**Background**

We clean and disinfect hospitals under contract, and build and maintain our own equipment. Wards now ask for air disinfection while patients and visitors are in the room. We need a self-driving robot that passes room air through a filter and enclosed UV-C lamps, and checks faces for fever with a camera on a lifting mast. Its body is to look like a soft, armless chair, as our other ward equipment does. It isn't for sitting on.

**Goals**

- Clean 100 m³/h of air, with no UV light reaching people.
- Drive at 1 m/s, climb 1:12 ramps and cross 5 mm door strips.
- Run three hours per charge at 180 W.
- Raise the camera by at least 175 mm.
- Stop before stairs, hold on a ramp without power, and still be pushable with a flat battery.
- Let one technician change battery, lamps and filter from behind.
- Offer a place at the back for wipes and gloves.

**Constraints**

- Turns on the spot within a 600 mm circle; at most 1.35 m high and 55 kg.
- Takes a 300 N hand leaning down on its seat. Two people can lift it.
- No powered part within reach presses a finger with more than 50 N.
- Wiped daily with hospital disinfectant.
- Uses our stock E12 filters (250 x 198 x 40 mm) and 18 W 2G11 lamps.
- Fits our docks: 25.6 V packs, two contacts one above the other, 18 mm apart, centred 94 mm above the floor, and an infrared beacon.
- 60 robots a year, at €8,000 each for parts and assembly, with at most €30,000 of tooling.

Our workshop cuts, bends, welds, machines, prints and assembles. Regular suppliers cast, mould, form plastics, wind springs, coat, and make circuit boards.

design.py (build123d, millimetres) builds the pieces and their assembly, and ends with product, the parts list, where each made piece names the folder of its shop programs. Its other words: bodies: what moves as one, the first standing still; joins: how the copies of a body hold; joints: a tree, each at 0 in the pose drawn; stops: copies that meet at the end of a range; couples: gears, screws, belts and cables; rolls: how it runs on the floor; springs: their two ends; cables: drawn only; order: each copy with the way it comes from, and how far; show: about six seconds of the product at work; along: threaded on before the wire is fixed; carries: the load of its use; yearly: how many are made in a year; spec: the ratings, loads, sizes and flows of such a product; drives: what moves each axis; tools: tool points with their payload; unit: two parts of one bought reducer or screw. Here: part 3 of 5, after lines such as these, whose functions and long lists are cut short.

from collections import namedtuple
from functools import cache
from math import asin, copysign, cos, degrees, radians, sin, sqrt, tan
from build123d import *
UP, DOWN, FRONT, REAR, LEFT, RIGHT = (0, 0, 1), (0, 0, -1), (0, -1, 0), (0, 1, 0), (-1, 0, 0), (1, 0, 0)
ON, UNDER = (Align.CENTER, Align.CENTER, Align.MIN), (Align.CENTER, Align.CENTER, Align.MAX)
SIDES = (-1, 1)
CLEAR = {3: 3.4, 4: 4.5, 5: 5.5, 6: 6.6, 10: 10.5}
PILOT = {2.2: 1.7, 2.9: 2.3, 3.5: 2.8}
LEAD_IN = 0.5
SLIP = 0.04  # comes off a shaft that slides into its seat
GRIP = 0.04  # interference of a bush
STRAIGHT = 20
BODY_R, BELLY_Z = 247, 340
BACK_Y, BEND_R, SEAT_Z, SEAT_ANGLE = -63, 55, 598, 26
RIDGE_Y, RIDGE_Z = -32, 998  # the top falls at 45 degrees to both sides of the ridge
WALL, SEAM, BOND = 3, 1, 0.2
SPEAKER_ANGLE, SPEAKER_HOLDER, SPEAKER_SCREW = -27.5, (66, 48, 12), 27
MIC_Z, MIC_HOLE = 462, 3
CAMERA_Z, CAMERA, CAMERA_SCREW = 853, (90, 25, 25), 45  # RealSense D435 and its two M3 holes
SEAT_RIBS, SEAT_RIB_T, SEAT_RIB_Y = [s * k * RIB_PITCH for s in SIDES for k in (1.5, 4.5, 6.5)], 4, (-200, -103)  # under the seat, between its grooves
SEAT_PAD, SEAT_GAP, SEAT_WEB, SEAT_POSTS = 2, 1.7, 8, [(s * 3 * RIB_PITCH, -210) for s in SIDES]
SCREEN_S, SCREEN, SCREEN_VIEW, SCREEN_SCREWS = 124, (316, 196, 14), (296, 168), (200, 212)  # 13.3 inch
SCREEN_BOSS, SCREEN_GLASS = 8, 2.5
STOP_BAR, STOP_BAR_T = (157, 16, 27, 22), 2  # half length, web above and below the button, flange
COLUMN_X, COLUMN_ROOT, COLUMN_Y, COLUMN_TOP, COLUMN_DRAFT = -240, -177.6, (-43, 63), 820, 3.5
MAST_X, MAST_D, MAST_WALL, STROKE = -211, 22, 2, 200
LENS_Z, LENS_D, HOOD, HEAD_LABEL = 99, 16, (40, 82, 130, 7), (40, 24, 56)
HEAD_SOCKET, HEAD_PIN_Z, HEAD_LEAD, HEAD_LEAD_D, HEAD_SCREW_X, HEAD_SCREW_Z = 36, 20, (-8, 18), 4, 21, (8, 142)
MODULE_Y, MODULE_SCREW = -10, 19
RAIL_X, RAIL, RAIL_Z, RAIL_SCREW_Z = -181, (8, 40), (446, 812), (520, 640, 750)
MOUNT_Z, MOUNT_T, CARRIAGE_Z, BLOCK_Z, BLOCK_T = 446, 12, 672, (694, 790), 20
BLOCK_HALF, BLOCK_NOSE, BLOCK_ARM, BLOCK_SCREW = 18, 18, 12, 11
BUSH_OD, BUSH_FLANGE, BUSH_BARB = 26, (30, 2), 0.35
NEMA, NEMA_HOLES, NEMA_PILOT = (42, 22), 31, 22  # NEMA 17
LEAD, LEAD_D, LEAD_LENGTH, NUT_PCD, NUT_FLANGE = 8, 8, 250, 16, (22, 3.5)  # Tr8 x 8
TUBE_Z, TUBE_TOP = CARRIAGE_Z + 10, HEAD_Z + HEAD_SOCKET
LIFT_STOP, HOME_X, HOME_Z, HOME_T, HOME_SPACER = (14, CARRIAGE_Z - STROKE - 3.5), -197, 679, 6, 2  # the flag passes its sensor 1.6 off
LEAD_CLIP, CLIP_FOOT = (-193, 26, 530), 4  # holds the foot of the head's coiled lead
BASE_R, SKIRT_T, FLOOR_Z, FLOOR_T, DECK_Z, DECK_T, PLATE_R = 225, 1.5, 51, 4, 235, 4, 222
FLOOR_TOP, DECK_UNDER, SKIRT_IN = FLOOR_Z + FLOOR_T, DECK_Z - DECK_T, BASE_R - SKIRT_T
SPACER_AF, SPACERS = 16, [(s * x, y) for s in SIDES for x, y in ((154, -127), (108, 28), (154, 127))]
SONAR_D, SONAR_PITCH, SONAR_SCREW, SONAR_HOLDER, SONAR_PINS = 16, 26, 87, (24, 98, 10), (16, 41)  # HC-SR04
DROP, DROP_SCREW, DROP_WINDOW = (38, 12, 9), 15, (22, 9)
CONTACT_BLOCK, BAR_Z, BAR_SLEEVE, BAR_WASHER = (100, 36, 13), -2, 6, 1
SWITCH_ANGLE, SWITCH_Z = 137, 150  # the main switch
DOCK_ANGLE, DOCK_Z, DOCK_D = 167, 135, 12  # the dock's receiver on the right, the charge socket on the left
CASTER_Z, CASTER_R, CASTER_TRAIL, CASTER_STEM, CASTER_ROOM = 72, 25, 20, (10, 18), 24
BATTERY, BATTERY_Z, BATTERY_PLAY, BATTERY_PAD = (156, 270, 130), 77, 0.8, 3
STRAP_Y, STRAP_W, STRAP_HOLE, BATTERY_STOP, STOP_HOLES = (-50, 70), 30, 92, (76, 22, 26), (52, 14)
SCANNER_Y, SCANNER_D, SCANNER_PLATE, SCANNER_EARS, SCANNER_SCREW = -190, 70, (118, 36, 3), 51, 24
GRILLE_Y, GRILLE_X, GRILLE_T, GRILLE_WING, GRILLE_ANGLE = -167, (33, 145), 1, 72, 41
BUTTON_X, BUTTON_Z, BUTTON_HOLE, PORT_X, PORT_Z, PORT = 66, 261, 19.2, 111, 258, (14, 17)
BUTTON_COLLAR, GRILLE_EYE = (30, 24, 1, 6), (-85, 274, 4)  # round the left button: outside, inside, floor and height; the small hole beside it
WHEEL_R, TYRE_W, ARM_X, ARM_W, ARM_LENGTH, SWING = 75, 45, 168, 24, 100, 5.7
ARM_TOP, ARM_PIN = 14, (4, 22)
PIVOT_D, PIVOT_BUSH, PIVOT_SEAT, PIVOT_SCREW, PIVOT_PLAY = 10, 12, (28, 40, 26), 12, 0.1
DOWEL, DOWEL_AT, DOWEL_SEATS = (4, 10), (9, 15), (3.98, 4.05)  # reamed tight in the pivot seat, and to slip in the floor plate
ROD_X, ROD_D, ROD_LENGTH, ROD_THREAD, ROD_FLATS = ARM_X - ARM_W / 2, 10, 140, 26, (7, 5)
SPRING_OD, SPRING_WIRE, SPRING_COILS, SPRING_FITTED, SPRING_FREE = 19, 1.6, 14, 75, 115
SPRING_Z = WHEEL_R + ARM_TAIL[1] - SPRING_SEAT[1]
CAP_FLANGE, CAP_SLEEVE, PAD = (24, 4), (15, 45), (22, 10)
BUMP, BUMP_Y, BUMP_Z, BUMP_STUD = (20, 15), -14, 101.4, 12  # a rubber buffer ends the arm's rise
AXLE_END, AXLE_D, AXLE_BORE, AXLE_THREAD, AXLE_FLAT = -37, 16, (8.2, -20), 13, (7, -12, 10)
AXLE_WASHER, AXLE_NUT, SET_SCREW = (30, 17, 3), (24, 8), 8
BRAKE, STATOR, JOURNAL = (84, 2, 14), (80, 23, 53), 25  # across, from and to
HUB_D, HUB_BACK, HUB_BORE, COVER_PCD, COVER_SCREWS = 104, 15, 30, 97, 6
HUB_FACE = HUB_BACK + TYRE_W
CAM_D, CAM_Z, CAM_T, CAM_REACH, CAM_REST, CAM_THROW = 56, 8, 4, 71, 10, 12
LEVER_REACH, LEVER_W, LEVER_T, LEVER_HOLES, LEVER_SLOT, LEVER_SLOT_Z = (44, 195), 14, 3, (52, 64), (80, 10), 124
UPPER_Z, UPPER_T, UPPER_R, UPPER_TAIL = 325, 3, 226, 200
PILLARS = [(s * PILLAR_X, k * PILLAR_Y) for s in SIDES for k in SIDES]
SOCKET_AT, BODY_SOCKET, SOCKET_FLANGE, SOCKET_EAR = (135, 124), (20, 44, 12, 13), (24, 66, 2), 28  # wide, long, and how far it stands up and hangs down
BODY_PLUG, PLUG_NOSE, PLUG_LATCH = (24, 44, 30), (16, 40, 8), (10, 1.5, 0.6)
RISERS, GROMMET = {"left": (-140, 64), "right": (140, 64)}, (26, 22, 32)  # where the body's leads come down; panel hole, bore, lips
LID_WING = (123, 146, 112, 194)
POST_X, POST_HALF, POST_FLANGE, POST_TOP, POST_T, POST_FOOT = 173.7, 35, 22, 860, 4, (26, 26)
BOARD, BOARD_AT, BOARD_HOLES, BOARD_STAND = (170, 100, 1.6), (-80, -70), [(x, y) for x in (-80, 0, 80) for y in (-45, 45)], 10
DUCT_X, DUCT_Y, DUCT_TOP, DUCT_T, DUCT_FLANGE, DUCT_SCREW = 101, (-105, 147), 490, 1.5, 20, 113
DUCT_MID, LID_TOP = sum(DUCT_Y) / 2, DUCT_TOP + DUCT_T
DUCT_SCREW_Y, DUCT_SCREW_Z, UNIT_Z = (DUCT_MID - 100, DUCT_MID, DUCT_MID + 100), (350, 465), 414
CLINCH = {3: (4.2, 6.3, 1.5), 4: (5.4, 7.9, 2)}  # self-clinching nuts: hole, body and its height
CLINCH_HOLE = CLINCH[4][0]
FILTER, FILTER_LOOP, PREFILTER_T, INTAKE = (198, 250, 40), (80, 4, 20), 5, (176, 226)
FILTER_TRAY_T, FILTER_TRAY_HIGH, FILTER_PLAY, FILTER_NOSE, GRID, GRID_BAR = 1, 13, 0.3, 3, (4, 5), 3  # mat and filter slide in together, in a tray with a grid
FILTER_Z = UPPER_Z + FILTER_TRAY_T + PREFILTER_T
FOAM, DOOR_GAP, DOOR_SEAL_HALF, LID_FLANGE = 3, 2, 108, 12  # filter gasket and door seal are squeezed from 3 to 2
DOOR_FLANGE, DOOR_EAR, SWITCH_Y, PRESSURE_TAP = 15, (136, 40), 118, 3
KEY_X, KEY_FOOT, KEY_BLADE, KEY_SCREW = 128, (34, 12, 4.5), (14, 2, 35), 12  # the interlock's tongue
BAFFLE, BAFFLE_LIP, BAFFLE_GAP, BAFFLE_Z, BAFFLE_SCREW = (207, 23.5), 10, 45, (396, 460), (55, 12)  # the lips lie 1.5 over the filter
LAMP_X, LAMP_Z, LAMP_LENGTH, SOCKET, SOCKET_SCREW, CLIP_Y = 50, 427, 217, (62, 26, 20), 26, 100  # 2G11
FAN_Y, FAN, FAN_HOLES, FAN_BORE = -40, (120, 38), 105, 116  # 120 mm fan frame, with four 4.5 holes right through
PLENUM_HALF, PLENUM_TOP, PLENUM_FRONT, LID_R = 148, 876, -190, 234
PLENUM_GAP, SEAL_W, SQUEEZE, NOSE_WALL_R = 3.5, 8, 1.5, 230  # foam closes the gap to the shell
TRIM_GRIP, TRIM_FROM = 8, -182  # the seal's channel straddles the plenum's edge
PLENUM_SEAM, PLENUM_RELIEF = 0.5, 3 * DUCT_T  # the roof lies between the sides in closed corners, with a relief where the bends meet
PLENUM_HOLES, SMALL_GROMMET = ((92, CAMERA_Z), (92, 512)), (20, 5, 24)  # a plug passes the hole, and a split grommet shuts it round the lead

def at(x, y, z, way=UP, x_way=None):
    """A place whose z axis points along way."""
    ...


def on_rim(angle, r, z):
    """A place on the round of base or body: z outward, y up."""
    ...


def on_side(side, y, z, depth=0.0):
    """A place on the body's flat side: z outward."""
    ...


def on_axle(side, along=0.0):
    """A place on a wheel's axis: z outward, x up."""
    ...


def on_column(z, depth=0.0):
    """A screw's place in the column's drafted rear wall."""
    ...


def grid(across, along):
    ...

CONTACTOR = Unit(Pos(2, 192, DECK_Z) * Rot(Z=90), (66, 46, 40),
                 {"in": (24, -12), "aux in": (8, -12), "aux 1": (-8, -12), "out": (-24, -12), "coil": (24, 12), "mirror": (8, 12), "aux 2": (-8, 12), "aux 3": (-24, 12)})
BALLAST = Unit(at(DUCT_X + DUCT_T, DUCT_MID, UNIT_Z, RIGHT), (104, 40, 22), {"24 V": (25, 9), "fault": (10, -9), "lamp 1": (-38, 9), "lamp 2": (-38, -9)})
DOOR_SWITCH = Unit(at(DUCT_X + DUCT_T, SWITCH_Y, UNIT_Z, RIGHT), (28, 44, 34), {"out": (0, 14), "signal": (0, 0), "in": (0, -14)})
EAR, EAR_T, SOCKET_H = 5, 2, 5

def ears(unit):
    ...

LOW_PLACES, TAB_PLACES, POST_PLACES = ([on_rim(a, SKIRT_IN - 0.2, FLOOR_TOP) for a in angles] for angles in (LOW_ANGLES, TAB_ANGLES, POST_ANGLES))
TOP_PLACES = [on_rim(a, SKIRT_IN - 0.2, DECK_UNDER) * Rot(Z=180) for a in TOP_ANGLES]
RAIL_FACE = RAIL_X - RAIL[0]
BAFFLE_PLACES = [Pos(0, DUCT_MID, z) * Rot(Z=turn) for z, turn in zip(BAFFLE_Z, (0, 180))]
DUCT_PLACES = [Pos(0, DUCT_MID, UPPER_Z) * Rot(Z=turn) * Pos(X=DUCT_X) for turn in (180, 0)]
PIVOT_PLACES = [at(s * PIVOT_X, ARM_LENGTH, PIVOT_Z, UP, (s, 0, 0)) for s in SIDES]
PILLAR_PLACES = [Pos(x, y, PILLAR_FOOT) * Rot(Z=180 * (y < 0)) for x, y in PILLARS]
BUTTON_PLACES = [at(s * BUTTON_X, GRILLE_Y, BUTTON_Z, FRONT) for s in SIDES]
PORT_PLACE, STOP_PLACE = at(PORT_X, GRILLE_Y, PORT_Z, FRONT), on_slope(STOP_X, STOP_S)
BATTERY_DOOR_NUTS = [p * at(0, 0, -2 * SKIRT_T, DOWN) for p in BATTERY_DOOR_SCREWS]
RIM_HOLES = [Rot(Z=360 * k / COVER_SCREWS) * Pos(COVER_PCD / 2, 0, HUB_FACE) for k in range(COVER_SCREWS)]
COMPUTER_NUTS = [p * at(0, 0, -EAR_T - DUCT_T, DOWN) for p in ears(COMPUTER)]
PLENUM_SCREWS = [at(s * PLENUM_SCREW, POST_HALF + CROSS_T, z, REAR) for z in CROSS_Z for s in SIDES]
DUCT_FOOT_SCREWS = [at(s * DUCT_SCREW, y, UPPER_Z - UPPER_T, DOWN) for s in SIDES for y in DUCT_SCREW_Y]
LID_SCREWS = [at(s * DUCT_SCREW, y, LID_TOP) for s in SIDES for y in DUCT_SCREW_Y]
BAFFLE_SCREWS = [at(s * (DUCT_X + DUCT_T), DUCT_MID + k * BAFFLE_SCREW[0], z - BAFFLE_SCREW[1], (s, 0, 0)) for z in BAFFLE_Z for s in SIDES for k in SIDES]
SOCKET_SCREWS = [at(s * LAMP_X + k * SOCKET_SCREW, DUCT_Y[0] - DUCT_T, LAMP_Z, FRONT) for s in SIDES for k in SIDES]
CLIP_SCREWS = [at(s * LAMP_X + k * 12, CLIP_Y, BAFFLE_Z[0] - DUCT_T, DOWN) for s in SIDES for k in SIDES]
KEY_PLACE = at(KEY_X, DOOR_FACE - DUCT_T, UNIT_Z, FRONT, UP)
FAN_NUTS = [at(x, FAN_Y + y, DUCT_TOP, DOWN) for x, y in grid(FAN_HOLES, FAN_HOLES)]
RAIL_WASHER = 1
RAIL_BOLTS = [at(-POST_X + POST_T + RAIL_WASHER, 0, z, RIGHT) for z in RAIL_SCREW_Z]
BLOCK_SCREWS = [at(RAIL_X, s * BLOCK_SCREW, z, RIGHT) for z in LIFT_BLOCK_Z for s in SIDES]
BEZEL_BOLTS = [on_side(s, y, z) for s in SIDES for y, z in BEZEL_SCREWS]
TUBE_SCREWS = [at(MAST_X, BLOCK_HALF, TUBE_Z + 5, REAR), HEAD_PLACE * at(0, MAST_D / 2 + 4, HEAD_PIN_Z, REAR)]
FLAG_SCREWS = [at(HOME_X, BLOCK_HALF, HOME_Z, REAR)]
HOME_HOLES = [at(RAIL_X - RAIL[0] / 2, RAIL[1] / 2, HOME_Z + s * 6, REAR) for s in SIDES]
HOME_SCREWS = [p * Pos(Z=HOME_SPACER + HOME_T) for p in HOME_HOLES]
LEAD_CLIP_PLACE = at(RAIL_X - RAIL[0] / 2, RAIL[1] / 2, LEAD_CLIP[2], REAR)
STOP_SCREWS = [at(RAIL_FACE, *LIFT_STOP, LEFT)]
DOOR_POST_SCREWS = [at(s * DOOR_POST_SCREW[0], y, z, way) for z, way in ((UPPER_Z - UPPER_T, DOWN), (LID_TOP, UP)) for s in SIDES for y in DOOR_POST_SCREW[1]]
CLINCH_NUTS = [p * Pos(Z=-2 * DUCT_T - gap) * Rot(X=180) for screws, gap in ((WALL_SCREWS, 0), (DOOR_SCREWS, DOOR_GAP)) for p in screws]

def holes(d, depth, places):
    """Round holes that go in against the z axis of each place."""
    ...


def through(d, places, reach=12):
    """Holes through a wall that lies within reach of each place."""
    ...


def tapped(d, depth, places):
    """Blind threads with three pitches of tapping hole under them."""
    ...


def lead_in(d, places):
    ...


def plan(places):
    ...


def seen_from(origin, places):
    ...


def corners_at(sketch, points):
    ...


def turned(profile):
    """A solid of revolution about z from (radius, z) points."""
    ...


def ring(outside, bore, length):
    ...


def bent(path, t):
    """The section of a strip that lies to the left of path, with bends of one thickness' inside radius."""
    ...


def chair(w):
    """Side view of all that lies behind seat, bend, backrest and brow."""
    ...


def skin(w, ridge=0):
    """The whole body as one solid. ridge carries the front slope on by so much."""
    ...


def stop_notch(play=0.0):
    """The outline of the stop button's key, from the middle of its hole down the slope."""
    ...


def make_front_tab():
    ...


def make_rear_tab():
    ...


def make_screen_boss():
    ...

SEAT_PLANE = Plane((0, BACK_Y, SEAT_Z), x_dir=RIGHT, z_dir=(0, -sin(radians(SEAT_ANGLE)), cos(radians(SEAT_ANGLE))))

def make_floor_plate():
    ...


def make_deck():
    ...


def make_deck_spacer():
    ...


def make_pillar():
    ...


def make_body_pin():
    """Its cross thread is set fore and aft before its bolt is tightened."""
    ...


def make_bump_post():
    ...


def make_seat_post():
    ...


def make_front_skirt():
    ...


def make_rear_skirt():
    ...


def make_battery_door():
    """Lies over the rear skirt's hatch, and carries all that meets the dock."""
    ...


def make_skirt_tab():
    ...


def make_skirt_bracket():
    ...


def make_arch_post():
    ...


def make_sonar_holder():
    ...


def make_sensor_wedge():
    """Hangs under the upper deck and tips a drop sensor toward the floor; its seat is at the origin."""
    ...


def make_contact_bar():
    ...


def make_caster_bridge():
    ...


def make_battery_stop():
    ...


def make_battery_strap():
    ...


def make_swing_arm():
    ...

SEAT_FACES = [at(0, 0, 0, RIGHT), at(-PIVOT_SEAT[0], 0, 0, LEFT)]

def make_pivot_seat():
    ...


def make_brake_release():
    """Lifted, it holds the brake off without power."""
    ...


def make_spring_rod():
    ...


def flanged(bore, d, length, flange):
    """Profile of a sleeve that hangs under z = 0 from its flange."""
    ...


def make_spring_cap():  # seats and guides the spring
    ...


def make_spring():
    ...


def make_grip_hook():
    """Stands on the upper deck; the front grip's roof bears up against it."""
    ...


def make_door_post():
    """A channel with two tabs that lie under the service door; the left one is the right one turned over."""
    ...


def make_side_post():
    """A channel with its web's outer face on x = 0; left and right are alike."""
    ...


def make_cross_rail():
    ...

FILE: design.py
def make_chamber_side():
    """A pan with four flanges turned outward; left and right are alike."""
    half, high, corner = (DUCT_Y[1] - DUCT_Y[0]) / 2, DUCT_TOP - UPPER_Z, CORNER
    with BuildPart() as part:
        extrude(Plane.XY.offset(corner) * bent([(DUCT_FLANGE, half), (0, half), (0, -half), (DUCT_FLANGE, -half)], DUCT_T), amount=high - 2 * corner)
        extrude(Plane.XZ * bent([(DUCT_FLANGE, high), (0, high), (0, 0), (DUCT_FLANGE, 0)], DUCT_T), amount=half - corner, both=True)
        right = DUCT_PLACES[1]
        through(PILOT[3.5], seen_from(right, DUCT_FOOT_SCREWS + LID_SCREWS), 5)
        through(PILOT[2.9], seen_from(right, ears(BALLAST) + ears(DOOR_SWITCH)), 5)
        through(PRESSURE_TAP, seen_from(right, [DOOR_SWITCH.place]), 5)  # under the filter's pressure sensor on the left; the door switch shuts it on the right
        through(3.9, seen_from(right, BAFFLE_SCREWS), 5)
        through(CLINCH_HOLE, seen_from(right, CLINCH_NUTS), 2)
    return part.part


WALL_HALF, WALL_HIGH = DUCT_X + DUCT_FLANGE, DUCT_TOP - UPPER_Z
WALL_HOLES = [Pos(s * DUCT_SCREW, z - UPPER_Z) for s in SIDES for z in DUCT_SCREW_Z]


def make_chamber_door():
    """A channel, whose flanges keep it flat against its seals; an ear carries the interlock's tongue."""
    with BuildPart() as part:
        section = bent([(WALL_HIGH, DUCT_T - DOOR_FLANGE), (WALL_HIGH, DUCT_T), (0, DUCT_T), (0, DUCT_T - DOOR_FLANGE)], DUCT_T)
        extrude(Plane.YZ * section, amount=WALL_HALF, both=True)
        with BuildSketch():
            with Locations((0, UNIT_Z - UPPER_Z)):
                RectangleRounded(*DOOR_EAR, 3, align=(Align.MIN, Align.CENTER))
        extrude(amount=DUCT_T)
        through(CLEAR[4], WALL_HOLES, 3)
        through(CLEAR[3], [Pos(KEY_X, UNIT_Z - UPPER_Z + s * KEY_SCREW) for s in SIDES], 3)
    return part.part


CORNER = 3 * DUCT_T  # the relief at each corner of a chamber side
CORNER_PLACES = [p * Pos(CORNER / 2, s * (DUCT_Y[1] - DUCT_MID - CORNER / 2), DUCT_TOP - UPPER_Z - CORNER) for p in DUCT_PLACES for s in SIDES]


def make_chamber_front():
    with BuildPart() as part:
        with BuildSketch():
            RectangleRounded(2 * WALL_HALF, WALL_HIGH, 3, align=(Align.CENTER, Align.MIN))
        extrude(amount=DUCT_T)
        through(CLEAR[4], WALL_HOLES)
        through(CLEAR[3], [Pos(p.position.X, LAMP_Z - UPPER_Z) for p in SOCKET_SCREWS])
        through(14, [Pos(s * LAMP_X, LAMP_Z - UPPER_Z) for s in SIDES])
    return part.part


def make_chamber_lid():
    """Black, so that it doesn't throw the lamps' light into the fan; its flange bears the door's seal."""
    with BuildPart() as part:
        with BuildSketch() as view:
            with Locations((0, POST_HALF)):
                Rectangle(2 * PLENUM_HALF + 2, 300, align=(Align.CENTER, Align.MAX))
            with Locations((0, -STRAIGHT)):
                Circle(LID_R, mode=Mode.INTERSECT)
            Rectangle(2 * (DUCT_X + DUCT_FLANGE), DUCT_Y[1] - CORNER, align=(Align.CENTER, Align.MIN))
            inner, outer, front, rear = LID_WING  # over the door posts
            with Locations((0, front)):
                Rectangle(2 * outer, rear - front, align=(Align.CENTER, Align.MIN))
            with Locations((0, DUCT_Y[1] - CORNER)):
                Rectangle(2 * inner, rear - front, align=(Align.CENTER, Align.MIN), mode=Mode.SUBTRACT)
            fillet(view.vertices().filter_by(lambda v: abs(v.X) > DUCT_X), 4)
            for d, points in ((FAN_BORE, [(0, FAN_Y)]), (3.9, plan(LID_SCREWS)), (CLINCH_HOLE, plan(FAN_NUTS)), (CLEAR[6], SEAT_POSTS), (CLEAR[4], plan(DOOR_POST_SCREWS[4:]))):
                with Locations(*points):
                    Circle(d / 2, mode=Mode.SUBTRACT)
        extrude(amount=DUCT_T)
        flange = bent([(DUCT_Y[1], DUCT_T - LID_FLANGE), (DUCT_Y[1], DUCT_T), (DUCT_Y[1] - LID_FLANGE, DUCT_T)], DUCT_T)
        extrude(Plane.YZ * flange, amount=DUCT_X - 0.3, both=True)
    return part.part


def baffle(lip):
    """A channel that keeps the lamps' light in, with lips turned inward."""
    half, (long, deep) = DUCT_X - 0.05, BAFFLE
    side = [(half - lip, -deep)] * bool(lip) + [(half, -deep), (half, 0)]
    with BuildPart() as part:
        extrude(Plane.XZ.offset(-BAFFLE_GAP / 2) * bent(side + [(-x, z) for x, z in side[::-1]], DUCT_T), amount=long / 2 - 0.2, both=True)
        through(PILOT[3.5], seen_from(BAFFLE_PLACES[0], BAFFLE_SCREWS[:4]), 5)
    return part.part


def make_baffle():
    """Its lips hold the filter down against the fan's pull, and it carries the lamps' clips."""
    with BuildPart() as part:
        add(baffle(BAFFLE_LIP))
        through(CLEAR[3], seen_from(BAFFLE_PLACES[0], CLIP_SCREWS), 3)
    return part.part


def make_upper_baffle():
    return baffle(0)


def make_plenum():
    """A hood that leads the fan's air to the slots of the blue panel."""
    with BuildPart() as part:
        section = bent([(PLENUM_HALF, PLENUM_FRONT), (PLENUM_HALF, POST_HALF), (-PLENUM_HALF, POST_HALF), (-PLENUM_HALF, PLENUM_FRONT)], DUCT_T)
        extrude(Plane.XY.offset(LID_TOP) * section, amount=PLENUM_TOP - LID_TOP)
        extrude(Plane.YZ * chair(WALL + PLENUM_GAP), amount=2 * PLENUM_HALF, both=True, mode=Mode.INTERSECT)
        front, relief = BACK_Y + WALL + PLENUM_GAP, POST_HALF - PLENUM_RELIEF
        with Locations((0, relief, PLENUM_TOP)):
            Box(2 * PLENUM_HALF, PLENUM_RELIEF, PLENUM_RELIEF, align=(Align.CENTER, Align.MIN, Align.MAX), mode=Mode.SUBTRACT)
            Box(2 * (PLENUM_HALF - DUCT_T - PLENUM_SEAM), relief - front, DUCT_T, align=(Align.CENTER, Align.MAX, Align.MAX))
        roof = bent([(POST_HALF, PLENUM_TOP - 10), (POST_HALF, PLENUM_TOP), (front, PLENUM_TOP)], DUCT_T)
        extrude(Plane.YZ * roof, amount=PLENUM_HALF - PLENUM_RELIEF, both=True)
        through(PILOT[3.5], PLENUM_SCREWS, 5)
        through(CLINCH[3][0], COMPUTER_NUTS, 3)
        through(SMALL_GROMMET[0], [at(x, POST_HALF, z, REAR) for x, z in PLENUM_HOLES], 3)
    return part.part


@cache
def under_the_nose(rise):
    """A curved wall on the chamber's lid, up to rise above the seat's underside."""
    with BuildPart() as part:
        with Locations((0, -STRAIGHT, LID_TOP)):
            Cylinder(NOSE_WALL_R, 50, align=ON)
            Cylinder(NOSE_WALL_R - SEAL_W, 50, align=ON, mode=Mode.SUBTRACT)
            Box(2 * (PLENUM_HALF - DUCT_T - 0.3), LID_R, 50, align=(Align.CENTER, Align.MAX, Align.MIN), mode=Mode.INTERSECT)
        add(Pos(Z=rise) * skin(WALL), mode=Mode.INTERSECT)
    return part.part


def make_nose_wall():
    """Shuts the plenum's front; its ribs carry the seat, on the chamber's front wall and the two seat posts."""
    front, rear = SEAT_RIB_Y
    with BuildPart() as ribs:
        with BuildSketch(*[Plane.YZ.offset(x) for x in SEAT_RIBS]):
            with Locations((rear, LID_TOP)):
                Rectangle(rear - front, 100, align=(Align.MAX, Align.MIN))
                Rectangle(LID_R, SEAT_WEB, align=(Align.MAX, Align.MIN))
        extrude(amount=SEAT_RIB_T / 2, both=True)
        with Locations((0, rear, LID_TOP)):
            Box(2 * SEAT_RIBS[-1], SEAT_RIB_T, SEAT_WEB, align=(Align.CENTER, Align.MAX, Align.MIN))
        split(bisect_by=SEAT_PLANE.offset(BOND - SEAT_GAP), keep=Keep.BOTTOM)
        with Locations((0, -STRAIGHT, LID_TOP)):
            Cylinder(NOSE_WALL_R - SEAL_W + 1, 100, align=ON, mode=Mode.INTERSECT)
    with BuildPart() as part:
        add(under_the_nose(-PLENUM_GAP))
        add(ribs.part)
    return part.part



RAIL_PLACE, TUBE_PLACE = Pos(RAIL_X - RAIL[0] / 2, 0, RAIL_Z[0]), Pos(MAST_X, 0, TUBE_Z)
HOME_THREAD, BLOCK_THREAD = 9, 9.2
RAIL_EDGE_HOLES = seen_from(RAIL_PLACE, [*HOME_HOLES, LEAD_CLIP_PLACE])


def make_mast_rail():
    with BuildPart() as part:
        Box(*RAIL, RAIL_Z[1] - RAIL_Z[0], align=ON)
        through(5, seen_from(RAIL_PLACE, RAIL_BOLTS), 25)
        through(4, seen_from(RAIL_PLACE, STOP_SCREWS))
        through(CLEAR[4], seen_from(RAIL_PLACE, BLOCK_SCREWS))
        tapped(3, HOME_THREAD, RAIL_EDGE_HOLES)
    return part.part


RAIL_SPACER = (12, CLEAR[5], -RAIL_X - POST_X)


def make_rail_spacer():
    return ring(*RAIL_SPACER)


def block_outline(half):
    """Plan of a lift block about the mast's axis, with an arm that reaches the column's rear wall."""
    face, tip = RAIL_FACE - MAST_X, seen_from(Pos(X=MAST_X), [on_column(0, WALL)])[0].position
    lean = BLOCK_ARM / 2 * tan(radians(COLUMN_DRAFT))
    with BuildSketch() as view:
        Polygon((-half, -half), (face, -half), (face, tip.Y + lean), (face - BLOCK_ARM, tip.Y - lean), (face - BLOCK_ARM, half), (-half, half), align=None)
        fillet(corners_at(view, [(-half, -half), (-half, half)]), 4 if half > BLOCK_HALF else 8)
        fillet(corners_at(view, [(face - BLOCK_ARM, half)]), 9)
    return view.sketch


def block_holes(thick):
    return [at(RAIL_FACE - MAST_X, s * BLOCK_SCREW, thick / 2, RIGHT) for s in SIDES] + seen_from(Pos(X=MAST_X), [on_column(thick / 2, WALL)])


def lift_block(half, thick, bore):
    with BuildPart() as part:
        extrude(block_outline(half), amount=thick)
        through(bore, [Pos()], thick)
        lead_in(bore, [Pos(Z=thick), at(0, 0, 0, DOWN)])
        tapped(4, BLOCK_THREAD, block_holes(thick))
        holes(4, 1, [block_holes(thick)[-1] * Pos(Z=1)])
    return part.part


def make_bush_block():
    return lift_block(BLOCK_HALF, BLOCK_T, BUSH_OD)


MOUNT_HALF, MOUNT_BORE = NEMA[0] / 2, NEMA_PILOT + 0.2


def make_motor_mount():
    with BuildPart() as part:
        add(lift_block(MOUNT_HALF, MOUNT_T, MOUNT_BORE))
        through(CLEAR[3], [Pos(x, y) for x, y in grid(NEMA_HOLES, NEMA_HOLES)], MOUNT_T)
    return part.part


BUSH_SEAT_R = BUSH_OD / 2 + GRIP
BUSH_PROFILE = flanged(MAST_D + 0.3, 2 * BUSH_SEAT_R, BLOCK_T + 2.5, BUSH_FLANGE)
BUSH_PROFILE[3:3] = [(BUSH_SEAT_R + BUSH_BARB, -BLOCK_T - 0.5), (BUSH_SEAT_R + BUSH_BARB, -BLOCK_T), (BUSH_SEAT_R, BUSH_BARB - BLOCK_T)]  # a barb behind the block
del BUSH_PROFILE[6]


def make_mast_bush():
    return turned(BUSH_PROFILE)


def carriage_outline():
    """Its flat back runs along the rail and keeps the mast from turning."""
    with BuildSketch() as view:
        with Locations((-BLOCK_NOSE, 0)):
            Rectangle(BLOCK_NOSE + RAIL_FACE - MAST_X - 0.25, 2 * BLOCK_HALF, align=(Align.MIN, Align.CENTER))
        fillet(view.vertices().group_by(Axis.X)[0], 8)
    return view.sketch


CARRIAGE_PLACE, NUT_HOLE, TUBE_SEAT, FLAG_HOLE = Pos(MAST_X, 0, CARRIAGE_Z), 10.2, MAST_D + 0.1, 7.5

def make_carriage():
    with BuildPart() as part:
        extrude(carriage_outline(), amount=BLOCK_T)
        holes(TUBE_SEAT, CARRIAGE_Z + BLOCK_T - TUBE_Z, [Pos(Z=BLOCK_T)])
        lead_in(TUBE_SEAT, [Pos(Z=BLOCK_T)])
        through(NUT_HOLE, [Pos()], BLOCK_T)
        through(3, [Pos(Y=s * NUT_PCD / 2) for s in SIDES], TUBE_Z - CARRIAGE_Z)
        holes(3.9, BLOCK_HALF, seen_from(CARRIAGE_PLACE, TUBE_SCREWS[:1]))
        holes(PILOT[2.9], FLAG_HOLE, seen_from(CARRIAGE_PLACE, FLAG_SCREWS))
    return part.part


TUBE_HOLES = [at(0, MAST_D / 2, p.position.Z - TUBE_Z, REAR) for p in TUBE_SCREWS]


def make_mast_tube():
    with BuildPart() as part:
        add(ring(MAST_D, MAST_D - 2 * MAST_WALL, TUBE_TOP - TUBE_Z))
        holes(PILOT[3.5], 2 * MAST_WALL, TUBE_HOLES)
    return part.part


def make_control_board():
    with BuildPart() as part:
        with BuildSketch():
            Rectangle(*BOARD[:2])
            with Locations(*BOARD_HOLES):
                Circle(1.6, mode=Mode.SUBTRACT)
        extrude(amount=BOARD[2])
    return part.part


# ---------------------------------------------------------------- bought parts

HEADS = {"ISO7380": {3: (5.7, 1.65), 4: (7.6, 2.2), 5: (9.5, 2.75), 6: (10.5, 3.3)}, "ISO4762": {3: (5.5, 3), 4: (7, 4)}, "TAPPING": {2.2: (4.2, 1.8), 2.9: (5.5, 2.4), 3.5: (6.6, 2.9)}}


@cache
def screw(name):
    kind, size = name.split()
    d, length = map(float, size.lstrip("M").split("x"))
    if kind == "ISO4026":
        return turned([(0, -length), (0.4 * d, -length), (d / 2, 0.1 * d - length), (d / 2, 0), (d / 4, 0), (d / 4, -d / 2), (0, -d / 2)])
    across, high = HEADS[kind][d]
    crown = {"ISO7380": [(0.5, 0.15), (0.45, 0.45), (0.35, 0.8), (0.22, 1)], "ISO4762": [(0.5, 0.9), (0.45, 1)], "TAPPING": [(0.5, 0.55), (0.33, 1)]}[kind]
    tip = (0.1 * d, 0.8 * d) if kind == "TAPPING" else (0.38 * d, 0.12 * d)
    with BuildPart() as part:
        add(turned([(0, -length), (tip[0], -length), (d / 2, tip[1] - length), (d / 2, 0), (across / 2, 0), *[(across * r, high * z) for r, z in crown], (0, high)]))
        with BuildSketch(Plane.XY.offset(high)):
            RegularPolygon(0.19 * across, 6)
        extrude(amount=-0.6 * high, mode=Mode.SUBTRACT)
    return part.part


@cache
def nut(d, across, high, collar=0):
    with BuildPart() as part:
        with BuildSketch():
            RegularPolygon(across / 2, 6, major_radius=False)
        extrude(amount=high)
        if collar:
            Cylinder(across / 2 - 0.5, high + collar, align=ON)
        through(d, [Pos()], 2 * high)
    return part.part


def make_pivot_bush():
    return turned([(PIVOT_D / 2, -10), ((PIVOT_BUSH + GRIP) / 2, -10), ((PIVOT_BUSH + GRIP) / 2, 0), (9, 0), (9, 1), (PIVOT_D / 2, 1)])


def make_stator():
    """The hub wheel's fixed part: hollow axle, brake and winding."""
    r, shank, (bore, bore_end), (flat, flat_at, flat_long) = AXLE_D / 2, (AXLE_D - SLIP) / 2, AXLE_BORE, AXLE_FLAT
    (brake, brake_from, brake_to), (core, core_from, core_to), thread_end = BRAKE, STATOR, AXLE_END + AXLE_THREAD
    with BuildPart() as part:
        add(turned([(0, bore_end), (bore / 2, bore_end), (bore / 2, AXLE_END), (r - LEAD_IN, AXLE_END), (r, AXLE_END + LEAD_IN), (r, thread_end), (shank, thread_end), (shank, 0),
                    (JOURNAL / 2, 0), (JOURNAL / 2, brake_from), (brake / 2, brake_from), (brake / 2, brake_to), (JOURNAL / 2, brake_to), (JOURNAL / 2, core_from),
                    (core / 2, core_from), (core / 2, core_to), (0, core_to)]))
        with Locations((flat, 0, flat_at)):
            Box(4, AXLE_D, flat_long, align=(Align.MIN, Align.CENTER, Align.CENTER), mode=Mode.SUBTRACT)
        with BuildSketch(Plane.XY.offset(CAM_Z - SLIP)):  # room for the release cam, with a window for either hand
            Circle(CAM_D / 2 + 0.5)
            for turn in (s * (90 - CAM_REST - k * CAM_THROW) for s in SIDES for k in (0, 1)):
                Rectangle(CAM_REACH, LEVER_W + SLIP, rotation=turn, align=(Align.MIN, Align.CENTER))
            Circle(JOURNAL / 2, mode=Mode.SUBTRACT)
        extrude(amount=CAM_T + 2 * SLIP, mode=Mode.SUBTRACT)
    return part.part


CAM_HOLES = [Pos(r, 0, CAM_T) for r in LEVER_HOLES]


def make_release_cam():
    with BuildPart() as part:
        with BuildSketch():
            Circle(CAM_D / 2)
            Rectangle(CAM_REACH, LEVER_W, align=(Align.MIN, Align.CENTER))
            Circle((JOURNAL + SLIP) / 2, mode=Mode.SUBTRACT)
        extrude(amount=CAM_T)
        holes(4, CAM_T, CAM_HOLES)
    return part.part


def make_hub():
    """The hub wheel's turning shell, with its cover."""
    r, bore, (core, core_from, core_to) = HUB_D / 2, (JOURNAL + SLIP) / 2, STATOR
    with BuildPart() as part:
        add(turned([(bore, HUB_BACK), (r - 1, HUB_BACK), (r, HUB_BACK + 1), (r, HUB_FACE - LEAD_IN), (r - LEAD_IN, HUB_FACE), (0, HUB_FACE), (0, core_to + SLIP),
                    (core / 2 + 0.5, core_to + SLIP), (core / 2 + 0.5, core_from - SLIP), (bore, core_from - SLIP)]))
        holes(HUB_BORE, 2, [Pos(Z=HUB_FACE)])
        holes(3, 10, RIM_HOLES)
    return part.part


def make_tyre():
    with BuildPart() as part:
        add(ring(2 * WHEEL_R, HUB_D, TYRE_W))
        fillet(part.edges().filter_by(GeomType.CIRCLE).filter_by(lambda e: e.radius > WHEEL_R - 1), 12)
    return part.part


def block(long, wide, high):
    with BuildPart() as part:
        Box(long, wide, high, align=ON)
    return part.part


def make_caster_stem():
    with BuildPart() as part:
        with BuildSketch():
            RegularPolygon(8.5, 6, major_radius=False)
        extrude(amount=-4)
        add(turned([(0, -13), (8, -13), (8, -11.05), (5, -11.05), (5, -8), (17, -8), (17, -4), (0, -4)]))
        Cylinder(CASTER_STEM[0] / 2, CASTER_STEM[1], align=ON)
    return part.part


CASTER_AXLE = at(0, CASTER_TRAIL, CASTER_R - CASTER_Z, RIGHT)


def make_caster_fork():
    with BuildPart() as part:
        with Locations((0, 0, -8.05)):
            Cylinder(18, 2.95, align=UNDER)
        with BuildSketch(Plane.YZ.offset(-13), Plane.YZ.offset(11)):
            Polygon((-12, -9), (CASTER_TRAIL - 7, CASTER_R - CASTER_Z - 4), (CASTER_TRAIL + 8, CASTER_R - CASTER_Z), (12, -9), align=None)
            with Locations((CASTER_TRAIL, CASTER_R - CASTER_Z)):
                Circle(8.5)
        extrude(amount=2)
        with Locations(CASTER_AXLE):
            Cylinder(4, 28)
        through(10.1, [Pos()])
    return part.part


def make_caster_wheel():
    with BuildPart() as part:
        Cylinder(CASTER_R, 21.8)
        fillet(part.edges().filter_by(GeomType.CIRCLE), 4)
        through(8.06, [Pos()])
    return part.part


BATTERY_PLUGS = {"plus": (-18, 100), "minus": (-40, 82), "socket": (-62, 58), "data": (-62, 104)}  # x and height on the rear face
MAIN_PLUG, MAIN_PLUG_X = (40, 20, 36), 50  # lies flat on the rear face, its mouth to the right


def make_battery():
    with BuildPart() as part:
        Box(*BATTERY, align=ON)
        fillet(part.edges(), 4)
        with Locations(*[at(x, BATTERY[1] / 2, z, REAR) for x, z in BATTERY_PLUGS.values()]):
            Box(16, 12, SOCKET_H, align=ON)
        with Locations((MAIN_PLUG_X, BATTERY[1] / 2, SWITCH_Z - BATTERY_Z)):
            Box(*MAIN_PLUG, align=(Align.MAX, Align.MIN, Align.CENTER))
        with BuildSketch(Plane.XY.offset(34)):  # the handle that draws it out
            with Locations((0, BATTERY[1] / 2)):
                RectangleRounded(100, 60, 10)
                RectangleRounded(88, 48, 4, mode=Mode.SUBTRACT)
        extrude(amount=10)
    return part.part


def make_thumb_screw():  # DIN 464 M4 x 8
    return turned([(0, -8), (1.5, -8), (2, -7.5), (2, 0), (4, 0), (4, 6), (8, 6), (8, 9.5), (0, 9.5)])


def make_bump_stop():
    r, high = BUMP[0] / 2, BUMP[1]
    return turned([(0, 0), (r - 1, 0), (r, 1), (r, high), (3, high), (3, high + BUMP_STUD), (0, high + BUMP_STUD)])


def make_drop_sensor():
    with BuildPart() as part:
        with BuildSketch():
            RectangleRounded(*DROP[:2], 2)
        extrude(amount=DROP[2])
        holes(6, 1, [Pos(s * 5, 0, DROP[2]) for s in SIDES])
        through(3.2, [Pos(X=s * DROP_SCREW) for s in SIDES])
    return part.part


def cased(unit):
    """A bought unit's case with its two ears and its sockets."""
    long, wide, high = unit.size
    with BuildPart() as part:
        Box(*unit.size, align=ON)
        fillet(part.edges().filter_by(Axis.Z), 2)
        with BuildSketch():
            RectangleRounded(long + 4 * EAR, 12, 3)
        extrude(amount=EAR_T)
        through(CLEAR[3], seen_from(unit.place, ears(unit)), 3)
        with Locations(*[(x, y, high) for x, y in unit.sockets.values()]):
            Box(12, 9, SOCKET_H, align=ON)
        if wide > 70:  # cooling fins on the flanks
            with Locations((0, 0, 3)):
                with GridLocations(8, wide, int(long / 8) - 1, 2):
                    Box(4, 6, high, align=ON, mode=Mode.SUBTRACT)
    return part.part


def make_door_switch():
    with BuildPart() as part:
        add(cased(DOOR_SWITCH))
        with Locations(DOOR_SWITCH.place.inverse() * KEY_PLACE):
            Box(*(size + 1 for size in KEY_BLADE), align=ON, mode=Mode.SUBTRACT)
    return part.part


KEY_HOLES = [at(s * KEY_SCREW, 0, 0, DOWN) for s in SIDES]


def make_door_key():
    with BuildPart() as part:
        Box(*KEY_BLADE, align=ON)
        chamfer(part.edges().group_by(Axis.Z)[-1].filter_by(Axis.Y), 2)
        Box(*KEY_FOOT, align=ON)
        through(3, KEY_HOLES)
    return part.part


def make_body_socket():
    """Its flange lies on z = 0, and its shroud hangs through the upper deck."""
    (wide, long, up, down), (latch, _, barb) = BODY_SOCKET, PLUG_LATCH
    with BuildPart() as part:
        with BuildSketch(Plane.XY.offset(-down)):
            RectangleRounded(wide, long, 2)
        extrude(amount=up + down)
        with BuildSketch():
            RectangleRounded(*SOCKET_FLANGE[:2], 4)
        extrude(amount=SOCKET_FLANGE[2])
        through(CLEAR[3], [Pos(Y=s * SOCKET_EAR) for s in SIDES], 3)
        with BuildSketch(Plane.XY.offset(-down)):
            add(plug_nose(0.1))
        extrude(amount=PLUG_NOSE[2] + 0.5, mode=Mode.SUBTRACT)
        with Locations((0, long / 2, LATCH_Z - down)):  # the latch's notch
            Box(latch + 1, 2 * barb + 0.4, 3.5, align=ON, mode=Mode.SUBTRACT)
    return part.part


LATCH_Z = 3


def plug_nose(play):
    """One corner is cut off as a key."""
    with BuildSketch() as view:
        Rectangle(PLUG_NOSE[0] + 2 * play, PLUG_NOSE[1] + 2 * play)
        chamfer(view.vertices().sort_by_distance((*PLUG_NOSE[:2], 0))[0], 4)
    return view.sketch


def make_body_plug():
    """The leads enter its front end, and its latch faces the service door."""
    (wide, long, high), (latch, thick, barb) = BODY_PLUG, PLUG_LATCH
    face, tip = long / 2 + 0.1, LATCH_Z + 3
    with BuildPart() as part:
        with BuildSketch():
            RectangleRounded(wide, long, 2)
        extrude(amount=-high)
        extrude(plug_nose(0), amount=PLUG_NOSE[2])
        with BuildSketch(Plane.YZ):
            Polygon((face - 1, -high + 8), (face + thick, -high + 8), (face + thick, tip), (face, tip), (face - 0.1 - barb, LATCH_Z), (face, LATCH_Z),
                    (face, -high + 12), (face - 1, -high + 12), align=None)
        extrude(amount=latch / 2, both=True)
    return part.part


def make_stand():  # M3 hexagon stand-off with a stud
    with BuildPart() as part:
        with BuildSketch():
            RegularPolygon(2.75, 6, major_radius=False)
        extrude(amount=BOARD_STAND)
        Cylinder(1.5, 5, align=UNDER)
        holes(3, 6, [Pos(Z=BOARD_STAND)])
    return part.part


def grommet(size, wall):
    hole, bore, lip = (d / 2 for d in size)
    return turned([(bore, 2), (lip, 2), (lip, 0), (hole, 0), (hole, -wall), (lip, -wall), (lip, -wall - 2), (bore, -wall - 2)])


def make_sonar():
    with BuildPart() as part:
        Box(20, 45, 1.6, align=UNDER)
        with Locations(*[(0, s * SONAR_PITCH / 2) for s in SIDES]):
            Cylinder(SONAR_D / 2, 12, align=ON)
        holes(SONAR_D - 4, 2, [Pos(0, s * SONAR_PITCH / 2, 12) for s in SIDES])
        Box(6, 12, 1.6 + SOCKET_H, align=UNDER)
        through(2.4, [Pos(x, y) for x, y in grid(*SONAR_PINS)], 2)
    return part.part


def panel_part(d, behind, head):
    """A switch with a threaded neck of diameter d, its head above z = 0."""
    return turned([(0, -behind), (d / 2, -behind), (d / 2, 0), *head])


def make_stop_button():
    with BuildPart() as part:
        add(panel_part(22, BEHIND["stop"], [(14.5, 0), (14.5, 8), (9, 10), (9, 18), (20, 18), (20, 24), (15, 29), (0, 31)]))
        extrude(stop_notch(0.1), amount=0.5 - WALL - STOP_BAR_T)  # its key takes the twist that releases it
    return part.part


def make_port():
    with BuildPart() as part:
        Box(PORT[0] - 0.2, PORT[1] - 0.2, 20, align=UNDER)
        with BuildSketch(Plane.XZ):  # its two catches
            Polygon((PORT[0] / 2 - 0.2, -GRILLE_T), (PORT[0] / 2 + 0.4, -GRILLE_T), (PORT[0] / 2 - 0.2, -GRILLE_T - 4), align=None)
            mirror(about=Plane.YZ)
        extrude(amount=3, both=True)
        Box(PORT[0] + 3, PORT[1] + 3, 1.5, align=ON)
        with Locations(*[(0, s * 4, 1.5) for s in SIDES]):
            Box(12, 5, 9, align=UNDER, mode=Mode.SUBTRACT)
    return part.part


SCANNER_BASE, SCANNER_PLUG = 24, (14, 36, 10)


def make_scanner_base():
    with BuildPart() as part:
        add(turned([(0, 0), (SCANNER_D / 2, 0), (SCANNER_D / 2, SCANNER_BASE), (6, SCANNER_BASE), (6, 14), (10, 14), (10, 10), (0, 10)]))
        with Locations(SCANNER_PLUG):
            Box(10, 14, 8, align=(Align.CENTER, Align.MAX, Align.CENTER))
        holes(3, 5, [at(s * SCANNER_SCREW, 0, 0, DOWN) for s in SIDES])
    return part.part


def make_scanner_head():
    r, low = SCANNER_D / 2 - 1, SCANNER_BASE + 0.5
    with BuildPart() as part:
        add(turned([(0, 10.05), (9.95, 10.05), (9.95, 13.95), (5.95, 13.95), (5.95, low), (r, low), (r, low + 22), (r - 4, low + 26), (0, low + 26)]))
        holes(10, 4, [at(s * 11, -r + 1, low + 12, FRONT) for s in SIDES])
    return part.part


def make_depth_camera():
    with BuildPart() as part:
        with BuildSketch():
            SlotOverall(*CAMERA[:2])
        extrude(amount=-CAMERA[2])
        for x, d in ((-35, 6), (-14, 11), (4, 6), (20, 11)):
            holes(d, 1, [Pos(X=x)])
        holes(3, 4, [at(s * CAMERA_SCREW / 2, 0, -CAMERA[2], DOWN) for s in SIDES])
    return part.part


def make_head_camera():
    with BuildPart() as part:
        Box(2 * MODULE_SCREW + 8, 30, 2, align=UNDER)
        Box(26, 26, 16, align=UNDER)
        add(turned([(0, 0), (LENS_D / 2, 0), (LENS_D / 2, 14), (LENS_D / 2 - 2, 14), (3, 12), (0, 12.5)]))
        through(CLEAR[3], [Pos(X=s * MODULE_SCREW) for s in SIDES], 3)
    return part.part


SCREEN_PLUGS = ((130, 66), (146, 66))


def make_screen():
    with BuildPart() as part:
        Box(*SCREEN, align=UNDER)
        with BuildSketch():  # its glass stands in the bezel's window, and so locates the bosses
            RectangleRounded(SCREEN_VIEW[0] - 1, SCREEN_VIEW[1] - 1, 5)
        extrude(amount=SCREEN_GLASS)
        lugs = [Pos(x, y, -SCREEN_BOSS) for x, y in grid(*SCREEN_SCREWS)]
        with Locations(*lugs):
            Box(14, 18, 2, align=UNDER)
        through(CLEAR[3], lugs, 3)
        with Locations(*[(x, y, -SCREEN[2]) for x, y in SCREEN_PLUGS]):
            Box(12, 9, SOCKET_H, align=UNDER)
    return part.part


def make_speaker():
    with BuildPart() as part:
        with BuildSketch():
            RectangleRounded(SPEAKER_HOLDER[0] - 2, SPEAKER_HOLDER[1] - 4, 6)
        extrude(amount=-2)
        Cylinder(15, 14, align=UNDER)
        Cone(5, 14, 5, align=UNDER, mode=Mode.SUBTRACT)
        through(CLEAR[3], [Pos(X=s * SPEAKER_SCREW) for s in SIDES], 3)
    return part.part


def make_filter():
    with BuildPart() as part:
        Box(*FILTER, align=ON)
        chamfer(part.edges().group_by(Axis.Z)[-1].sort_by(Axis.Y)[0], FILTER_NOSE)  # leads it under the baffle's lips
        with Locations((0, 0, 22)):  # pleats
            with GridLocations(0, 12, 1, 19):
                Box(INTAKE[0], 6, FILTER[2], align=ON, mode=Mode.SUBTRACT)
        wide, thick, high = FILTER_LOOP
        with BuildSketch(Plane(at(0, FILTER[1] / 2 - thick, FILTER[2], FRONT))):  # the loop that draws it out
            RectangleRounded(wide, 2 * high, 8)
            RectangleRounded(wide - 2 * thick, 2 * (high - thick), 4, mode=Mode.SUBTRACT)
        extrude(amount=thick)
    return part.part


def make_filter_gasket():
    with BuildPart() as part:
        with BuildSketch(Plane.XY.offset(10)):
            Rectangle(FILTER[0] + 2 * FOAM, FILTER[1] + 2 * FOAM)
            Rectangle(*FILTER[:2], mode=Mode.SUBTRACT)
        extrude(amount=12)
    return part.part


def make_door_seal():
    """It lies on the door, notched round the filter."""
    with BuildPart() as part:
        with BuildSketch():
            Rectangle(2 * DOOR_SEAL_HALF, DUCT_TOP - UPPER_Z, align=(Align.CENTER, Align.MIN))
            Rectangle(2 * DUCT_X, FILTER_Z + FILTER[2] - UPPER_Z, align=(Align.CENTER, Align.MIN), mode=Mode.SUBTRACT)
        extrude(amount=FOAM)
    return part.part


def plenum_rim(outer, inner, wide, front):
    """A band along the plenum's open edge, between two depths under the skin."""
    edge, top = PLENUM_HALF + (wide - DUCT_T) / 2, PLENUM_TOP + (wide - DUCT_T) / 2
    with BuildPart() as part:
        with BuildSketch(Plane.YZ):
            add(chair(outer))
            with Locations((front, LID_TOP)):
                Rectangle(200, top - LID_TOP, align=Align.MIN, mode=Mode.INTERSECT)
            add(chair(inner), mode=Mode.SUBTRACT)
        extrude(amount=edge, both=True)
        with Locations((0, 0, top - wide)):
            Box(2 * (edge - wide), 600, 600, align=UNDER, mode=Mode.SUBTRACT)
    return part.part


def make_plenum_seal():
    """A sponge bulb on a channel that grips the sheet from both sides."""
    edge = WALL + PLENUM_GAP
    with BuildPart() as part:
        add(plenum_rim(edge, edge + TRIM_GRIP, SEAL_W, TRIM_FROM))
        add(plenum_rim(edge, edge + TRIM_GRIP, DUCT_T, TRIM_FROM), mode=Mode.SUBTRACT)
        add(plenum_rim(WALL - SQUEEZE, edge, SEAL_W, PLENUM_FRONT))
    return part.part


def make_nose_seal():
    with BuildPart() as part:
        add(under_the_nose(SQUEEZE))
        add(under_the_nose(-PLENUM_GAP), mode=Mode.SUBTRACT)
        Box(2 * PLENUM_HALF - DUCT_T - SEAL_W, 2 * BODY_R + 50, 2 * RIDGE_Z, mode=Mode.INTERSECT)  # between the side strips
    return part.part


def make_lamp_socket():
    with BuildPart() as part:
        Box(*SOCKET, align=ON)
        with Locations((0, 0, SOCKET[2])):
            Box(30, 3.95, 7, align=UNDER, mode=Mode.SUBTRACT)  # the contacts grip the pins
        holes(PILOT[2.9], 10, [at(s * SOCKET_SCREW, 0, 0, DOWN) for s in SIDES])
    return part.part


def make_lamp():
    with BuildPart() as part:
        Box(30, 4, 7, align=UNDER)
        Box(44, 23, 32, align=ON)
        with Locations(*[(s * 10, 0) for s in SIDES]):
            Cylinder(8.75, LAMP_LENGTH, align=ON)
        with Locations((0, 0, LAMP_LENGTH - 14)):
            Box(20, 8, 8)
    return part.part


def make_lamp_clip():
    high = LAMP_Z - BAFFLE_Z[0]
    with BuildPart() as part:
        Box(44, 10, high, align=ON)
        with BuildSketch(Plane(at(0, 0, high, FRONT))):
            SlotOverall(37.5, 17.5)
        extrude(amount=6, both=True, mode=Mode.SUBTRACT)
        holes(PILOT[2.9], 10, [at(s * 12, 0, 0, DOWN) for s in SIDES])
    return part.part


def make_fan_frame():
    size, high = FAN
    with BuildPart() as part:
        with BuildSketch():
            RectangleRounded(size, size, 7)
            Circle(FAN_BORE / 2, mode=Mode.SUBTRACT)
        extrude(amount=high)
        with Locations((0, 0, high)):
            Cylinder(24, 4, align=UNDER)
            Box(size - 1, 5, 4, align=UNDER)
            Box(5, size - 1, 4, align=UNDER)
            for d in range(62, FAN_BORE, 16):  # finger guard
                add(Pos(Z=-2) * ring(d + 2, d - 2, 2))
        add(turned([(0, 8), (18, 8), (18, 24), (4, 24), (4, high - 1), (0, high - 1)]))
        through(CLEAR[4], [Pos(x, y) for x, y in grid(FAN_HOLES, FAN_HOLES)], high)
    return part.part


def make_fan_rotor():
    with BuildPart() as part:
        with Locations((0, 0, 17)):
            with PolarLocations(38, 7):
                Box(33, 30, 1.5, rotation=(50, 0, 0))
        add(turned([(0, 3), (25, 3), (25, 31), (4.05, 31), (4.05, 24.05), (18.5, 24.05), (18.5, 7.95), (0, 7.95)]))
    return part.part


def make_stepper():
    with BuildPart() as part:
        Box(NEMA[0], NEMA[0], NEMA[1], align=UNDER)
        chamfer(part.edges().filter_by(Axis.Z), 4)
        Cylinder(NEMA_PILOT / 2, 2, align=ON)
        with Locations((0, NEMA[0] / 2, 8 - NEMA[1])):
            Box(14, 2 * SOCKET_H, 8)
        holes(3, 5, [Pos(x, y) for x, y in grid(NEMA_HOLES, NEMA_HOLES)])
        add(turned([(0, -17.05), (11.2, -17.05), (11.2, -5.95), (LEAD_D / 2 + 0.03, -5.95), (LEAD_D / 2 + 0.03, 2), (0, 2)]), mode=Mode.SUBTRACT)
    return part.part


def make_lead_screw():
    return turned([(0, -17), (11, -17), (11, -6), (LEAD_D / 2, -6), (LEAD_D / 2, LEAD_LENGTH), (0, LEAD_LENGTH)])


def make_lead_nut():
    with BuildPart() as part:
        Cylinder(NUT_FLANGE[0] / 2, NUT_FLANGE[1], align=UNDER)
        Cylinder(5, 10, align=ON)
        through(LEAD_D + 0.06, [Pos()])
        through(CLEAR[3], [Pos(Y=s * NUT_PCD / 2) for s in SIDES])
    return part.part


HOME_PLACE = at(RAIL_X - RAIL[0] / 2, RAIL[1] / 2 + HOME_SPACER, HOME_Z, REAR)


def make_home_sensor():
    with BuildPart() as part:
        with Locations((-7, 0)):
            Box(22, 22, HOME_T, align=ON)
        through(CLEAR[3], seen_from(HOME_PLACE, HOME_SCREWS))
    return part.part


def make_lead_clip():
    x, _, z = (LEAD_CLIP_PLACE.inverse() * Pos(*LEAD_CLIP)).position
    with BuildPart() as part:
        Box(RAIL[0], 10, CLIP_FOOT, align=ON)
        with BuildSketch(Plane.XZ):
            with Locations((x, CLIP_FOOT)):
                Rectangle(-x, 2, align=(Align.MIN, Align.MAX))
            with Locations((x, z)):
                Circle(HEAD_LEAD_D / 2 + 2)
                Circle(HEAD_LEAD_D / 2, mode=Mode.SUBTRACT)
        extrude(amount=5, both=True)
        through(CLEAR[3], [Pos()])
    return part.part


def make_hub_cap():
    r = HUB_BORE / 2
    return turned([(0, HUB_FACE - 2), (r, HUB_FACE - 2), (r, HUB_FACE), (r + 2, HUB_FACE), (r + 1.5, HUB_FACE + 0.8), (0, HUB_FACE + 1.2)])


def make_clinch_nut(d=4):
    hole, body, high = CLINCH[d]
    return turned([(d / 2, -0.9), (hole / 2, -0.9), (hole / 2, 0), (body / 2, 0), (body / 2, high), (d / 2, high)])


def make_button_collar():
    outside, inside, floor, high = BUTTON_COLLAR
    return turned([(BUTTON_HOLE / 2, 0), (outside / 2, 0), (outside / 2, floor), (inside / 2 + 1.5, high), (inside / 2, high), (inside / 2, floor), (BUTTON_HOLE / 2, floor)])


def disc(d, high):
    return turned([(0, 0), (d / 2, 0), (d / 2, high), (0, high)])


# ---------------------------------------------------------------- assembly

AXLES = [on_axle(s) for s in SIDES]
BUSH_PLACES = [p * face for p in PIVOT_PLACES for face in SEAT_FACES]
RODS = [Pos(s * ROD_X, -ARM_LENGTH) for s in SIDES]
SOCKET_PLACES = [at(s * LAMP_X, DUCT_Y[0], LAMP_Z, REAR) for s in SIDES]
SCANNER_PLACE, FAN_PLACE, LIFT_PLACE = Pos(0, SCANNER_Y, DECK_Z + SCANNER_PLATE[2]), Pos(0, FAN_Y, LID_TOP), Pos(MAST_X, 0, MOUNT_Z)
SLOPE_OUT = STOP_PLACE.z_axis.direction
TAB_AT = [Location(Plane(p.position, p.z_axis.direction.cross(SLOPE_OUT).cross(p.z_axis.direction), p.z_axis.direction)) * Pos(Z=-WALL - 0.1) for p in BEZEL_BOLTS]
MAST_BUSH_AT = [at(MAST_X, 0, BLOCK_Z[0], DOWN), at(MAST_X, 0, BLOCK_Z[1] + BLOCK_T)]  # the lower flange ends the mast's rise
SEAT_PAD_AT = [SEAT_PLANE.location * Pos(x, (sum(SEAT_RIB_Y) / 2 - BACK_Y) / cos(radians(SEAT_ANGLE)), BOND - SEAT_GAP) for x in SEAT_RIBS]
FILTER_PLACE = Pos(0, DUCT_MID + DOOR_GAP / 2, FILTER_Z)
BUTTON_AT = [BUTTON_PLACES[0] * Pos(Z=BUTTON_COLLAR[2]), BUTTON_PLACES[1]]
MIC_PLACE, ANTENNA_PLACE = on_rim(0, BODY_R - WALL - BOND, MIC_Z) * Rot(X=180), on_side(-1, 90, 680, WALL + BOND) * Rot(X=180)
BEHIND = {"dock": 30, "button": 23, "switch": 30, "stop": 45}  # length of each threaded neck
SWITCH_NUT, BUTTON_NUT, SENSOR_NUT, CAP_Z = (22, 27, 4), (19, 22, 3), (DOCK_D, 18, 6), SPRING_Z + SPRING_FITTED


def behind_skirt(place, size):
    """Where a nut stands whose corners bear on the inside of the skirt."""
    return place * Pos(Z=sqrt(SKIRT_IN**2 - size[1] ** 2 / 3) - BASE_R - size[2])


if __name__ == "__main__":
    deck_spacer, pillar, skirt_tab, skirt_bracket, arch_post = make_deck_spacer(), make_pillar(), make_skirt_tab(), make_skirt_bracket(), make_arch_post()
    sonar_holder, sonar, contact_bar, battery_stop, stand = make_sonar_holder(), make_sonar(), make_contact_bar(), make_battery_stop(), make_stand()
    caster_bridge, caster_stem, caster_fork, caster_wheel = make_caster_bridge(), make_caster_stem(), make_caster_fork(), make_caster_wheel()
    battery_strap, battery_pad, thumb_screw = make_battery_strap(), block(BATTERY_STOP[0], 20, BATTERY_PAD + 1.2), make_thumb_screw()
    bar_sleeve, bar_washer = ring(BAR_SLEEVE, 3.2, CONTACT_BLOCK[2] + BAR_Z), ring(8, 3.2, BAR_WASHER)
    drop_sensor, sensor_wedge, seat_post, seat_pad = make_drop_sensor(), make_sensor_wedge(), make_seat_post(), block(SEAT_RIB_T, 100, SEAT_PAD)
    swing_arm, pivot_seat, arm_pin, pivot_bush = make_swing_arm(), make_pivot_seat(), disc(*ARM_PIN), make_pivot_bush()
    release_cam, brake_release, contactor = make_release_cam(), make_brake_release(), cased(CONTACTOR)
    body_pin, body_socket, body_plug, door_post, grip_hook = make_body_pin(), make_body_socket(), make_body_plug(), make_door_post(), make_grip_hook()
    spring_rod, spring, spring_cap, droop_pad = make_spring_rod(), make_spring(), make_spring_cap(), ring(PAD[0], ROD_D + 0.4, PAD[1])
    bump_post, bump_stop, dowel = make_bump_post(), make_bump_stop(), disc(*DOWEL)
    stator, hub, hub_cap, tyre, washer = make_stator(), make_hub(), make_hub_cap(), make_tyre(), ring(*AXLE_WASHER)
    side_post, cross_rail, chamber_side, clinch_nut = make_side_post(), make_cross_rail(), make_chamber_side(), make_clinch_nut()
    corner_seal, door_spacer, rail_washer = block(CORNER, CORNER, CORNER), ring(8, 4.3, DOOR_GAP), ring(10, 5.3, RAIL_WASHER)
    computer_nut, home_spacer = make_clinch_nut(3), ring(6, 3.2, HOME_SPACER)
    lamp, lamp_socket, lamp_clip, insert = make_lamp(), make_lamp_socket(), make_lamp_clip(), turned([(2, -6), (2.5, -6), (2.5, 0), (2, 0)])
    rail_spacer, bush_block, mast_bush = make_rail_spacer(), make_bush_block(), make_mast_bush()
    front_tab, rear_tab, screen_boss = make_front_tab(), make_rear_tab(), make_screen_boss()
    deck_grommet, plenum_grommet = grommet(GROMMET, DECK_T), grommet(SMALL_GROMMET, DUCT_T)
    dock_receiver = panel_part(DOCK_D, BEHIND["dock"], [(8, 0), (8, 3), (6, 3), (6, 6), (0, 6)])
    charge_socket = panel_part(19, BEHIND["button"], [(11, 0), (11, 5), (10, 6), (0, 6)])
    button = panel_part(19, BEHIND["button"], [(11, 0), (11, 1.5), (8, 2.5), (7.5, 1.5), (7, 3), (0, 3)])
    main_switch = panel_part(22, BEHIND["switch"], [(14.5, 0), (14.5, 6), (11, 8), (11, 14), (0, 14)])

    assembly = Compound(children=[
        Pos(Z=FLOOR_Z) * make_floor_plate(),  # Floor plate-1
        Pos(Z=DECK_UNDER) * make_deck(),  # Deck-1
        *[Pos(x, y, FLOOR_TOP) * deck_spacer for x, y in SPACERS],  # Deck spacer
        *[Pos(x, y, DECK_Z) * body_pin for x, y in PILLARS],  # Body pin
        *[p * pillar for p in PILLAR_PLACES],  # Pillar
        Location() * make_front_skirt(),  # Front skirt-1
        Location() * make_rear_skirt(),  # Rear skirt-1
        Location() * make_battery_door(),  # Battery door-1
        *[p * clinch_nut for p in BATTERY_DOOR_NUTS],  # Hatch nut

        *[p * skirt_bracket for p in LOW_PLACES],  # Skirt bracket
        *[p * skirt_tab for p in TAB_PLACES + TOP_PLACES],  # Skirt tab
        *[p * arch_post for p in POST_PLACES],  # Arch post
